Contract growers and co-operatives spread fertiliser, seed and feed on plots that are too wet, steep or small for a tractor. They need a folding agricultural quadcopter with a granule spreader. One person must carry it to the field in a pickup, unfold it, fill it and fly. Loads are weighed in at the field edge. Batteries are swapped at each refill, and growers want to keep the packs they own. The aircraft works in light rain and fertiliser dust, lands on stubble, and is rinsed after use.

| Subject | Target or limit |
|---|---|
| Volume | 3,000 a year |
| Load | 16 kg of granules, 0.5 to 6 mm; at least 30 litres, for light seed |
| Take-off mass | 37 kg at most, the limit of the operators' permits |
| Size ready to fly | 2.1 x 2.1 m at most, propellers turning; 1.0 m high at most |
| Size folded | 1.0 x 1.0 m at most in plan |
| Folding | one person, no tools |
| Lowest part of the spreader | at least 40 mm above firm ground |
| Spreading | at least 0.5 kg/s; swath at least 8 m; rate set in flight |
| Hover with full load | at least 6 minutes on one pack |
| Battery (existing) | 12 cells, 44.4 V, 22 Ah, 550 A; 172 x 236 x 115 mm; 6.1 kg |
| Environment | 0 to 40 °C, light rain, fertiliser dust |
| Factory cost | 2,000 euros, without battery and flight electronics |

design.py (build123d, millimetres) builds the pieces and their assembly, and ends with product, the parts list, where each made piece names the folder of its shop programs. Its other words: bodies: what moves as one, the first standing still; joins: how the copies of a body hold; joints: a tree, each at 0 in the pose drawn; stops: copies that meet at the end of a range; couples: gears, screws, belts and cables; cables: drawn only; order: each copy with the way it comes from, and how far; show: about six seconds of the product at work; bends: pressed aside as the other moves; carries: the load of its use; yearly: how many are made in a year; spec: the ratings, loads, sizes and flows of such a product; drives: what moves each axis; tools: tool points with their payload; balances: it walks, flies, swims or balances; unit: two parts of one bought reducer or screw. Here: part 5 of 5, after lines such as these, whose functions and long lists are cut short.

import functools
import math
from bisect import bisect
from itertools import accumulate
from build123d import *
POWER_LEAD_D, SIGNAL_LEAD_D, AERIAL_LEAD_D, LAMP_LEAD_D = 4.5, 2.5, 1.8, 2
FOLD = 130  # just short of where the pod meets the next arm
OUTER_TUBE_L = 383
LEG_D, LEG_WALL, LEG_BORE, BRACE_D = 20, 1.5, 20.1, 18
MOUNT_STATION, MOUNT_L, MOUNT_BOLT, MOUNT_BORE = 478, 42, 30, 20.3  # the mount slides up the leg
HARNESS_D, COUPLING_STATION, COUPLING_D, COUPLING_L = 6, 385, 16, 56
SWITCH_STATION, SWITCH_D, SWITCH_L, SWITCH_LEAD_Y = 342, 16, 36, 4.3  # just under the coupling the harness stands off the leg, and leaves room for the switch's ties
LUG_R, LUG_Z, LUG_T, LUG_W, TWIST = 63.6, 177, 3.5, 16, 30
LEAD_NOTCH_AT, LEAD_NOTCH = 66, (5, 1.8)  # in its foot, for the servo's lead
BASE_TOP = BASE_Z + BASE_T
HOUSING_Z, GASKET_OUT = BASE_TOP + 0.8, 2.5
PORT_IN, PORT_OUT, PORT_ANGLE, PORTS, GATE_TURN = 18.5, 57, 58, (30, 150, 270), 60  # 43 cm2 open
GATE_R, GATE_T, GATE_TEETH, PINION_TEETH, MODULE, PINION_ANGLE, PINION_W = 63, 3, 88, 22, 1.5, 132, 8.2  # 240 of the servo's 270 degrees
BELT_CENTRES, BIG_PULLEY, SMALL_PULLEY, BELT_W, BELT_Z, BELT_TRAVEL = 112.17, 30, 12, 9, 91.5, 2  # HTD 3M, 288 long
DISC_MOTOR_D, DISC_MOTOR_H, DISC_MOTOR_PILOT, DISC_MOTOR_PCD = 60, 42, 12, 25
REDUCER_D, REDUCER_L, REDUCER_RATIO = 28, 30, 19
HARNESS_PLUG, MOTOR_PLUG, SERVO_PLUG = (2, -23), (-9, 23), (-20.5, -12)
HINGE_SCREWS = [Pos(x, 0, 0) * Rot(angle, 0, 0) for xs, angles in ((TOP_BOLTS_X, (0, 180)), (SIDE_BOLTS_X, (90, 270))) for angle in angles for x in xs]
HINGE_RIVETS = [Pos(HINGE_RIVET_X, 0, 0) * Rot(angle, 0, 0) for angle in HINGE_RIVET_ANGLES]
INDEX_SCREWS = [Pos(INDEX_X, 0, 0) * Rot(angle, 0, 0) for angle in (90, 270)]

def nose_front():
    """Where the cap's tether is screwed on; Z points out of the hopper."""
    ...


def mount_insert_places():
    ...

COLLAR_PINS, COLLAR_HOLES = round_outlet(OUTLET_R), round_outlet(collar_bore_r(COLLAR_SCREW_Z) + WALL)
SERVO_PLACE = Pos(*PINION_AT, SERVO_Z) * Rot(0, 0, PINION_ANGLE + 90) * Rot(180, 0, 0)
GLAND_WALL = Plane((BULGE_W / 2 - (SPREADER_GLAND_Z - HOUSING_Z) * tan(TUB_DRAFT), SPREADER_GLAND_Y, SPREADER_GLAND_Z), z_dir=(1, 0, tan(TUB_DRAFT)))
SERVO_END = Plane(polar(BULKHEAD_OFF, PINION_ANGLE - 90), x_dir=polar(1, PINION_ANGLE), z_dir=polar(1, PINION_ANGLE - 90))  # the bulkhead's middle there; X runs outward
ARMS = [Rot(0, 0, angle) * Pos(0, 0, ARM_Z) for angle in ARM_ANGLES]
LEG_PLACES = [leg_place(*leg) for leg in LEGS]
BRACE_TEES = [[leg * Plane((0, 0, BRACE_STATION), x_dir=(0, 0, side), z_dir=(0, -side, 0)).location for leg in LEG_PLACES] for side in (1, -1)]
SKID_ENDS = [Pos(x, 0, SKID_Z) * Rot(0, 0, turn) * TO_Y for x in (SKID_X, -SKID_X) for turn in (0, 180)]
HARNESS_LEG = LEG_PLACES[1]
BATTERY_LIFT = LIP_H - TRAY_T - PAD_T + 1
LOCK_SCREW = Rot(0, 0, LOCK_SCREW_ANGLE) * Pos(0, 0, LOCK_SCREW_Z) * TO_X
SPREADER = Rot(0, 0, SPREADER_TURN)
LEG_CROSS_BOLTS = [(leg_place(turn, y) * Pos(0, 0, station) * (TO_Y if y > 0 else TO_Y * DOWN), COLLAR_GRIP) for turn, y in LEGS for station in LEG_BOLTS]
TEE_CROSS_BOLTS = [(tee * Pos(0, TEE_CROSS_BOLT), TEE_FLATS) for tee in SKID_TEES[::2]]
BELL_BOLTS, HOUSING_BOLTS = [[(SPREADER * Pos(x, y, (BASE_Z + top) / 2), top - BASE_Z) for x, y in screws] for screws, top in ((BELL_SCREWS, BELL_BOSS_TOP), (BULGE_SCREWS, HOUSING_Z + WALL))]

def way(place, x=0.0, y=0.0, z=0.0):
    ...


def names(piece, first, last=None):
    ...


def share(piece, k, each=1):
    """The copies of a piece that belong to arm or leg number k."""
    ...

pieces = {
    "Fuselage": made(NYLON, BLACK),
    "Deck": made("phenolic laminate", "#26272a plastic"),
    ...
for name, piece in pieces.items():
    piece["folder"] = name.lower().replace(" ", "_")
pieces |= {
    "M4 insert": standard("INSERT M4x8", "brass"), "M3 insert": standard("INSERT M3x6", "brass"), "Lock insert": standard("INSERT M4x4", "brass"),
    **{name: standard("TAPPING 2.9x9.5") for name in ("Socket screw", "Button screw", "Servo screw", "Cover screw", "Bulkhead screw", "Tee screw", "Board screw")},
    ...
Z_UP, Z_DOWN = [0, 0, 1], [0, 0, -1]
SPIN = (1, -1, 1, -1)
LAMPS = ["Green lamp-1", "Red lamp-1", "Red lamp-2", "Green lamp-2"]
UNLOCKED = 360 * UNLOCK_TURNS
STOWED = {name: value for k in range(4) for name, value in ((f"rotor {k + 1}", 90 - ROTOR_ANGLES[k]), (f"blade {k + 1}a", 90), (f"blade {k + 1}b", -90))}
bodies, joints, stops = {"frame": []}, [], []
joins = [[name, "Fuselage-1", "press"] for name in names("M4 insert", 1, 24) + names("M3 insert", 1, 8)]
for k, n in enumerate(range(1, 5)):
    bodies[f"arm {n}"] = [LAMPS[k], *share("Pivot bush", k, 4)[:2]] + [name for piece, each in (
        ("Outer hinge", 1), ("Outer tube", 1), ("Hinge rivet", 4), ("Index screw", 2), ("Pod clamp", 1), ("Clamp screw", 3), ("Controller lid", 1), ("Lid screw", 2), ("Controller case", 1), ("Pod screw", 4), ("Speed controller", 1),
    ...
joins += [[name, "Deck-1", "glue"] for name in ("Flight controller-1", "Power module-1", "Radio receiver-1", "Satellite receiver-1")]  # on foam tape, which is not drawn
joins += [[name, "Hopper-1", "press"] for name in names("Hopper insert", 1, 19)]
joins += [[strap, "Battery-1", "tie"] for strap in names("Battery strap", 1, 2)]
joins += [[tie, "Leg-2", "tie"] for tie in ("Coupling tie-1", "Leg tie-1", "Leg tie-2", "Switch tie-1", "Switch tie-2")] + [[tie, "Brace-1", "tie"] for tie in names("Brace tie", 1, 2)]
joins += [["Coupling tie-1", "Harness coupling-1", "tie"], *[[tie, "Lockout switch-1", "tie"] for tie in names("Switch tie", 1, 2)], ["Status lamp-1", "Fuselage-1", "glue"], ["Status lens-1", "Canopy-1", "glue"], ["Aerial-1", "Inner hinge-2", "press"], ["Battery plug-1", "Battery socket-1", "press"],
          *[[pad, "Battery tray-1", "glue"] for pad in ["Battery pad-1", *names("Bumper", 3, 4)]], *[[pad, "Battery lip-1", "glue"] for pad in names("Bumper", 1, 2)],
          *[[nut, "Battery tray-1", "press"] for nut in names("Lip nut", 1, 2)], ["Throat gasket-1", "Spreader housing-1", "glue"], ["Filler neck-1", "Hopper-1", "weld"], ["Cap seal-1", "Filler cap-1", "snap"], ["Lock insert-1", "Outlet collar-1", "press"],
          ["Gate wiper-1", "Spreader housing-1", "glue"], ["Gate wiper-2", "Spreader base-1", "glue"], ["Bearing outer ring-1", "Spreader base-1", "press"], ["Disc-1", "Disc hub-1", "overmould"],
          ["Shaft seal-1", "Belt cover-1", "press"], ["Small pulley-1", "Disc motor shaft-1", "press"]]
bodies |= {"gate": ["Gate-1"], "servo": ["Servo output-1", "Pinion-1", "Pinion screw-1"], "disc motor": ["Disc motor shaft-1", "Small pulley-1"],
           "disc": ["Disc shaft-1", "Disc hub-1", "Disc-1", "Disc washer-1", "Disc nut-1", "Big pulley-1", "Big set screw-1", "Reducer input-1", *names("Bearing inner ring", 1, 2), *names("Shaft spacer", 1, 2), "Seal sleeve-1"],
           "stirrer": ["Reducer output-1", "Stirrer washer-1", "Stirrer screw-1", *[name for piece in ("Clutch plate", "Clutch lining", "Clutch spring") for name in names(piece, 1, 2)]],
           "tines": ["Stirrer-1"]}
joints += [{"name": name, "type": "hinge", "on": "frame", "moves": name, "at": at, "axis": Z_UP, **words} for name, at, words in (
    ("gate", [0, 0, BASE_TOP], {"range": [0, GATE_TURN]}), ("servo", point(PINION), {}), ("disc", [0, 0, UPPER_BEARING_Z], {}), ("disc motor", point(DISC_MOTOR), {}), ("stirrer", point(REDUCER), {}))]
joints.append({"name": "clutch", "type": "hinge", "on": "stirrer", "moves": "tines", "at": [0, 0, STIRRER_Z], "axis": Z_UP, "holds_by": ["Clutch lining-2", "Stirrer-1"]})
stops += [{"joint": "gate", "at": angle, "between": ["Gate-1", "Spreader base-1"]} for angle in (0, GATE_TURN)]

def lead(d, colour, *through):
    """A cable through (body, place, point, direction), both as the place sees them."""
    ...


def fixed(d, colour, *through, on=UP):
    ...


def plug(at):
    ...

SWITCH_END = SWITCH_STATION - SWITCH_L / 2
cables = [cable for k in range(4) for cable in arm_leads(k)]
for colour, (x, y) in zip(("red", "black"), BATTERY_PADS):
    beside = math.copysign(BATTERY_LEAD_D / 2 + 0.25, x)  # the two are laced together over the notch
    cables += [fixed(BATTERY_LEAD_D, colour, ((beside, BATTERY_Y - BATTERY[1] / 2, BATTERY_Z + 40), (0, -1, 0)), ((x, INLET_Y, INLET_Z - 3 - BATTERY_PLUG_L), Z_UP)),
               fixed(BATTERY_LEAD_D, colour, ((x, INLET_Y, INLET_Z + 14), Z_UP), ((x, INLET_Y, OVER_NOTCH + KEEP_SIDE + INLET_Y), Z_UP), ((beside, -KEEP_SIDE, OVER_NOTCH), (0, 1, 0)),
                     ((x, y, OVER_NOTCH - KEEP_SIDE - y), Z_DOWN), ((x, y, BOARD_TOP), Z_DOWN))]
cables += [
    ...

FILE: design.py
    lead(LAMP_LEAD_D, "black", *[("frame", HARNESS_LEG, ((LEG_D + COUPLING_D) / 2, SWITCH_LEAD_Y, z), Z_DOWN) for z in (COUPLING_STATION - COUPLING_L / 2, SWITCH_END)],
         ("frame", HARNESS_LEG, (9, 11.1, SWITCH_END - 11.3), (-18, 13.7, 0)), ("frame", HARNESS_LEG, (0, (LEG_D + SWITCH_D) / 2, SWITCH_END), Z_UP)),
    fixed(3.5, "black", (plug(MOTOR_PLUG), Z_UP), ((DISC_MOTOR_D / 2, BELT_CENTRES, BASE_TOP + 32), (-1, 0, 0)), on=SPREADER),
    *[lead(1.4, colour, ("frame", SPREADER, plug((SERVO_PLUG[0], SERVO_PLUG[1] + 2.5 * k)), Z_UP), ("frame", SPREADER, (24, 77 + 1.6 * k, 128), (-1, 0, 0)), ("frame", SPREADER, (0, 76.8 + 1.6 * k, 106), (-1, 0, -0.6)),
           *[("frame", SPREADER * SERVO_END.location, (LEAD_NOTCH_AT + 1.6 * k, HOUSING_Z + 1, z), Z_DOWN) for z in (2, -2)], ("frame", SPREADER * SERVO_END.location, (59 + 1.6 * k, 127, -9), (-0.4, 1, -0.4)),
           ("frame", SPREADER * SERVO_PLACE, (-16 - 2.5 * k, -10, -18), (0, 1, 0))) for colour, k in (("brown", 1), ("red", 0), ("orange", -1))],
]


def put(copies, heading=Z_UP, travel=60):
    return {"put": [copies] if isinstance(copies, str) else copies, "from": list(heading), "travel": travel}


def group(name, first, *steps):
    return {"group": name, "steps": [{"put": [first] if isinstance(first, str) else first}, *steps]}


def bolted(bolts, screws, lock_nuts, travel):
    """Screws that point the same way go in at one step, and their nuts at the next."""
    sets = {}
    for (place, _), screw, nut in zip(bolts, screws, lock_nuts):
        sets.setdefault(tuple(way(place, z=1)), []).append((screw, nut))
    return [put([pair[j] for pair in pairs], [v * sign for v in heading], (travel, 15)[j]) for heading, pairs in sets.items() for j, sign in ((0, 1), (1, -1))]


def round_arm(piece, k, places):
    """Arm k's screws or rivets, each from its own side."""
    return [put(name, way(ARMS[k] * place, z=1), 15) for name, place in zip(share(piece, k, len(places)), places)]


# An arm's loom is made up on the bench with its coil and the pod's socket, and drawn in from the open outer tube; the slit bung is clipped round it and pushed in after it.
# Motor and pod are plugged in before lid and clamp are pushed home. Other plugs are soldered on once their leads are through tubes, grommets and glands
order = [{"put": ["Fuselage-1"]}, put(names("M4 insert", 1, 8) + names("M3 insert", 1, 8), travel=70), put(names("M4 insert", 9, 24), Z_DOWN, 15),
         group("power board", "Power board-1", put(names("Arm socket", 1, 4) + names("Arm fuse", 1, 4), travel=10)), put("@power board", travel=80), put(names("Board screw", 1, 4), travel=80),
         put("Status lamp-1", [0, -1, 0], 20), put("Socket gasket-1", Z_DOWN, 10), put(["Battery socket-1", "Gland-1"], Z_DOWN, 20), put(names("Socket screw", 1, 2), Z_DOWN, 15), put("Gland nut-1", travel=80)]
for k, n in enumerate(range(1, 5)):
    out, back, bushes = way(ARMS[k], 1), way(ARMS[k], -1), share("Pivot bush", k, 4)
    order += [
        group(f"lamp {n}", f"Lamp lens-{n}", put(LAMPS[k], back, 25)),
        group(f"lid {n}", f"Controller lid-{n}", put(f"Lid grommet-{n}", travel=10), put(f"Speed controller-{n}", travel=10), put(f"Phase socket-{n}", travel=10), put(f"Phase plug-{n}", out, 10)),
        group(f"pod plugs {n}", f"Pod socket-{n}", put(f"Pod plug-{n}", out, 10)),
        group(f"pod {n}", f"Controller case-{n}", put(f"Phase grommet-{n}", travel=10), put([f"{piece}-{n}" for piece in ("Motor base", "Motor stator", "Magnet ring", "Motor bell", "Motor circlip")] + share("Motor bearing", k, 2), travel=10),
              put(share("Motor screw", k, 4), Z_DOWN, 30), put(f"@lid {n}", Z_DOWN, 25), put(share("Lid screw", k, 2), Z_DOWN, 12),
              put(f"Pod clamp-{n}", Z_DOWN, 10), put(share("Pod screw", k, 4), Z_DOWN, 60), put(f"@lamp {n}", out, 12)),
        group(f"outer arm {n}", f"Outer hinge-{n}", put(bushes[0], travel=15), put(bushes[1], Z_DOWN, 15), put(f"Outer tube-{n}", out, 80), *round_arm("Hinge rivet", k, HINGE_RIVETS)),
        group(f"inner hinge {n}", f"Inner hinge-{n}", put(bushes[2], travel=15), put(bushes[3], Z_DOWN, 15)),
        group(f"arm {n}", f"Inner tube-{n}", *round_arm("Hinge nut", k, HINGE_SCREWS), put(f"Root seal-{n}", back, 110), put(f"@inner hinge {n}", out, 70),
              *round_arm("Hinge bolt", k, HINGE_SCREWS), put(f"Blanking plug-{n}", travel=10), *[put("Aerial-1", Z_DOWN, 15)] * (k == 1),
              put(f"@outer arm {n}", out, 64), put([f"Pin spacer-{n}", *share("Fold washer", k, 2)], way(ARMS[k], y=1), 30), put(f"Hinge pin-{n}", travel=85), put(f"Pin washer-{n}", Z_DOWN, 15), put(f"Pin nut-{n}", Z_DOWN, 15),
              put(f"Arm bung-{n}", back, 70), put(f"Lock sleeve-{n}", out, OUTER_TUBE_L), put(f"@pod plugs {n}", out, 110), put(f"@pod {n}", out, 110), *round_arm("Index screw", k, INDEX_SCREWS), put(share("Clamp screw", k, 3), way(ARMS[k], y=-1), 40)),
        put(f"@arm {n}", out, 110)]
order += [put(names("Root bolt", 1, 8)), put(names("Arm plug", 1, 4)), put(names("Leg socket", 1, 4), Z_DOWN, 15), put(names("Leg socket screw", 1, 16), Z_DOWN, 15)]
DOWN_LEG = [way(leg, z=-1) for leg in LEG_PLACES[::2]]
order += [put(share("Leg", side, 2), DOWN_LEG[side], 55) for side in (0, 1)]
order += [
    group("cap", "Filler cap-1", put("Cap seal-1", Z_DOWN, 25)),
    group("tray", "Battery tray-1", put(names("Lip nut", 1, 2), Z_DOWN, 10)),
    group("collar", "Outlet collar-1", put("Lock insert-1", way(LOCK_SCREW, z=1), 10)),
    group("hopper", "Hopper-1", *[put(share("Hopper insert", side, 4), way(mount_insert_places()[4 * side], z=1), 15) for side in (0, 1)], put(names("Hopper insert", 9, 14), travel=80),
          *[put(f"Hopper insert-{n}", way(place, z=1), 15) for n, place in enumerate([*COLLAR_PINS, nose_front().location], 15)], put("Filler neck-1", travel=50), put("@collar", Z_DOWN, 30),
          *[put(f"Collar {piece}-{n}", way(place, z=1), 20) for n, place in enumerate(COLLAR_PINS, 1) for piece in ("pin", "screw")],
          put(names("Tray spacer", 1, 6), travel=70), put("@tray", travel=70), put(names("Tray screw", 1, 6), travel=80), put("Battery lip-1", travel=70), put(names("Lip screw", 1, 2), travel=70), put(["Battery pad-1", *names("Bumper", 1, 4)], travel=70), put("@cap", travel=40), put("Tether-1", [0, -0.05, 1], 30), put("Tether washer-1", travel=15), put("Button screw-1", travel=15), put("Tether screw-1", way(nose_front().location, z=1), 20)),
    put("@hopper", Z_DOWN, 660)]
for side in (0, 1):
    order += [put(share("Hopper mount", side, 2), DOWN_LEG[side], MOUNT_STATION), put(share("Mount screw", side, 4), way(mount_insert_places()[4 * side], z=1), 20)]
for k, leg in enumerate(LEG_PLACES):
    head = way(LEG_CROSS_BOLTS[2 * k][0], z=1)
    order += [put(share("Leg bolt", k, 2), head, 40), {"put": share("Leg nut", k, 2), "path": [[0, -20 * head[1], 0], [160 * v for v in way(leg, 1)]]}]
for brace, side, legs in ((1, -1, (0, 3)), (2, 1, (1, 2))):
    halves = [[f"Brace tee {half}-{k + 1}" for k in legs for half, tees in zip("AB", BRACE_TEES) if way(tees[k], z=1)[1] == facing] for facing in (-side, side)]
    order += [put(halves[0], [0, -side, 0], 25), put(f"Brace-{brace}", [0, side, 0], 25), put(halves[1], [0, side, 0], 25),
              *[put(names("Tee screw", 9 + 3 * k, 11 + 3 * k), way(BRACE_TEES[0][k], z=1), 25) for k in legs]]
for side in (0, 1):
    outward, inward = way(LEG_PLACES[2 * side], 1), way(LEG_PLACES[2 * side], -1)
    order += [group(f"skid {side + 1}", f"Skid-{side + 1}", *[put(f"{piece}-{2 * side + j + 1}", way(SKID_ENDS[2 * side + j], z=1), travel) for j in (0, 1) for piece, travel in (("Skid sleeve", 210), ("Skid plug", 15))]),
              put(share("Skid tee", side, 4)[1::2], inward, 25), put(f"@skid {side + 1}", outward, 35), put(share("Skid tee", side, 4)[::2], outward, 25),
              put(share("Tee screw", side, 4)[::2], outward, 25), put(share("Tee screw", side, 4)[1::2], inward, 25)]
order += bolted(TEE_CROSS_BOLTS, names("Tee bolt", 1, 4), names("Tee nut", 1, 4), 35)
order += [
    group("housing", "Spreader housing-1", put("Spreader socket-1", way(SPREADER * GLAND_WALL.location, z=1), 15), put("Gland nut-2", way(SPREADER * GLAND_WALL.location, z=-1), 12),
          put(["Servo case-1", "Servo output-1"], Z_DOWN), put(names("Servo screw", 1, 4), Z_DOWN, 30), put("Pinion-1", Z_DOWN, 15), put("Pinion screw-1", Z_DOWN, 15), put("Gate wiper-1", Z_DOWN, 15), put("Throat gasket-1", travel=10)),
    group("disc", "Disc hub-1", put("Disc-1", Z_DOWN, 30)),
    group("belt cover", "Belt cover-1", put(["Bearing outer ring-2", "Bearing inner ring-2"], travel=30), put("Shaft seal-1", Z_DOWN, 10)),
    group("spreader", "Spreader base-1", put(["Bearing outer ring-1", "Bearing inner ring-1"], travel=20), put("Disc shaft-1", travel=70), put("Bearing spacer-1", travel=20), put(["Disc motor-1", "Disc motor shaft-1"], travel=30),
          put(names("Disc motor screw", 1, 4), Z_DOWN, 25), put("Shaft spacer-1", Z_DOWN), put(["Big pulley-1", "Small pulley-1"], Z_DOWN), put("Big set screw-1", way(SPREADER, 1), 12),
          {"put": ["Belt-1"], "in_place": "wound"},  # it is endless, and slips over the pulleys while the motor is slid in
          put("Shaft spacer-2", Z_DOWN), put("@belt cover", Z_DOWN), put(names("Cover screw", 1, 4), Z_DOWN, 30),
          put("Gate wiper-2", travel=50), put("Gate-1", travel=50), put(["Reducer case-1", "Reducer input-1", "Reducer output-1"], travel=20),
          *[put(name, travel=15) for name in ("Clutch plate-1", "Clutch lining-1", "Stirrer-1", "Clutch lining-2", "Clutch plate-2", "Clutch spring-1", "Clutch spring-2", "Stirrer washer-1", "Stirrer screw-1")],
          put("Control board-1", travel=40), put(names("Board screw", 5, 6), travel=40), put("Housing gasket-1", travel=100), put("@housing", travel=100),
          *bolted(BELL_BOLTS + HOUSING_BOLTS, names("Bell screw", 1, 4) + names("Housing screw", 1, 4), names("Housing nut", 1, 8), 35), put(names("Bulkhead screw", 1, 2), Z_DOWN, 30),
          put("Seal sleeve-1", Z_DOWN, 30), put("@disc", Z_DOWN, 30), put("Disc washer-1", Z_DOWN, 20), put("Disc nut-1", Z_DOWN, 20)),
    {**put("@spreader", Z_DOWN, 50), "turn": {"at": [0, 0, LUG_Z], "axis": Z_UP, "angle": TWIST}}, put("Lock screw-1", way(LOCK_SCREW, z=1), 15),
    put("Spreader plug-1", way(SPREADER * GLAND_WALL.location, z=1), 15), put("Harness coupling-1", way(HARNESS_LEG, 1), 20), put("Lockout switch-1", way(HARNESS_LEG, y=1), 20), {"put": ["Coupling tie-1", *names("Switch tie", 1, 2), *names("Leg tie", 1, 2), *names("Brace tie", 1, 2)], "in_place": "tied"},
    put("Deck-1", travel=20), put(names("Deck screw", 1, 4), travel=15), put(["Flight controller-1", "Power module-1", "Radio receiver-1", "Satellite receiver-1", "Canopy gasket-1"], travel=20),
    group("canopy", "Canopy-1", put("Status lens-1", [0, -1, 0], 20)), put("@canopy", travel=50), put(names("Sealing washer", 1, 4), travel=40), put(names("Canopy screw", 1, 4), travel=40),
    *[step for k in range(4) for step in (group(f"hub {k + 1}", f"Propeller hub-{k + 1}", put(share("Blade bush", k, 2), travel=10)), put(f"@hub {k + 1}", travel=10))],
    put(names("Blade washer", 1, 16)[::2], travel=25), put(names("CCW blade", 1, 4) + names("CW blade", 1, 4), travel=30), put(names("Blade washer", 1, 16)[1::2], travel=10),
    put(names("Blade shim", 1, 16)[::2], travel=10), put(names("Wave washer", 1, 8), travel=10), put(names("Blade shim", 1, 16)[1::2], travel=10),
    put(names("Cap bar", 1, 4), travel=10), put(names("Bolt washer", 1, 8), travel=10), put(names("Hub screw", 1, 16) + names("Blade bolt", 1, 8), travel=45),
    # The straps go through the empty tray; the battery is lifted over the lip into their slack, and they are drawn tight
    {"put": names("Battery strap", 1, 2), "in_place": "threaded"},
    {"put": ["Battery-1"], "path": [[0, 0, BATTERY_LIFT], [0, 260, 0]], "aside": {strap: [0, 0, BATTERY_LIFT] for strap in names("Battery strap", 1, 2)}}, put("Battery plug-1", Z_DOWN, 20)]

product = {
    "name": "Folding agricultural quadcopter with granule spreader",
    "yearly": 3000,
    "pieces": pieces, "bodies": bodies, "joins": joins, "joints": joints, "stops": stops, "cables": cables, "order": order,
    "bends": [[washer, f"Outer hinge-{k + 1}"] for k in range(4) for washer in share("Fold washer", k, 2)],
    "couples": [{"follows": "servo", "drive": "gate", "ratio": -GATE_TEETH / PINION_TEETH, "between": ["Pinion-1", "Gate-1"]},
                {"follows": "disc motor", "drive": "disc", "between": ["Small pulley-1", "Big pulley-1"], "belt": "Belt-1"},
                {"follows": "stirrer", "drive": "disc", "ratio": 1 / REDUCER_RATIO, "between": ["Reducer output-1", "Reducer input-1"], "unit": True}],
    "drives": [*[{"joint": f"rotor {n}", "by": [f"Motor stator-{n}", f"Magnet ring-{n}"], "rated": 5, "peak": 9, "speed": 4300 * 6} for n in range(1, 5)],
               {"joint": "gate", "by": ["Servo case-1", "Servo output-1"], "rated": 4, "peak": 12, "speed": 60},
               {"joint": "disc", "by": ["Disc motor-1", "Disc motor shaft-1"], "rated": 0.95, "peak": 1.4, "speed": 1200 * 6}],
    "tools": [{"on": "Hopper-1", "at": [0, 0, 380], "payload_kg": 16}],
    "balances": True,
    "carries": [{"on": ["Hopper-1"], "newtons": 160}],
    # The disc turns counter-clockwise from above, so that the stirrer's reaction tightens the reducer in its thread
    "show": [{"move": {**{f"rotor {k + 1}": 360 * SPIN[k] for k in range(4)}, "disc": 360}, "seconds": 0.8},
             {"move": {**{f"rotor {k + 1}": 1800 * SPIN[k] for k in range(4)}, "disc": 1800, "gate": GATE_TURN}, "seconds": 2, "steady": True},
             {"move": {**{f"rotor {k + 1}": 2160 * SPIN[k] + STOWED[f"rotor {k + 1}"] for k in range(4)}, "disc": 2160, "gate": 0}, "seconds": 0.8},
             {"move": {**{name: value for name, value in STOWED.items() if "blade" in name}, **{f"lock {n}": UNLOCKED for n in range(1, 5)}}, "seconds": 1},
             {"move": {f"fold {n}": FOLD for n in range(1, 5)}, "seconds": 1.6}],
    "spec": {"grams": 21000, "volts": 44.4},
}
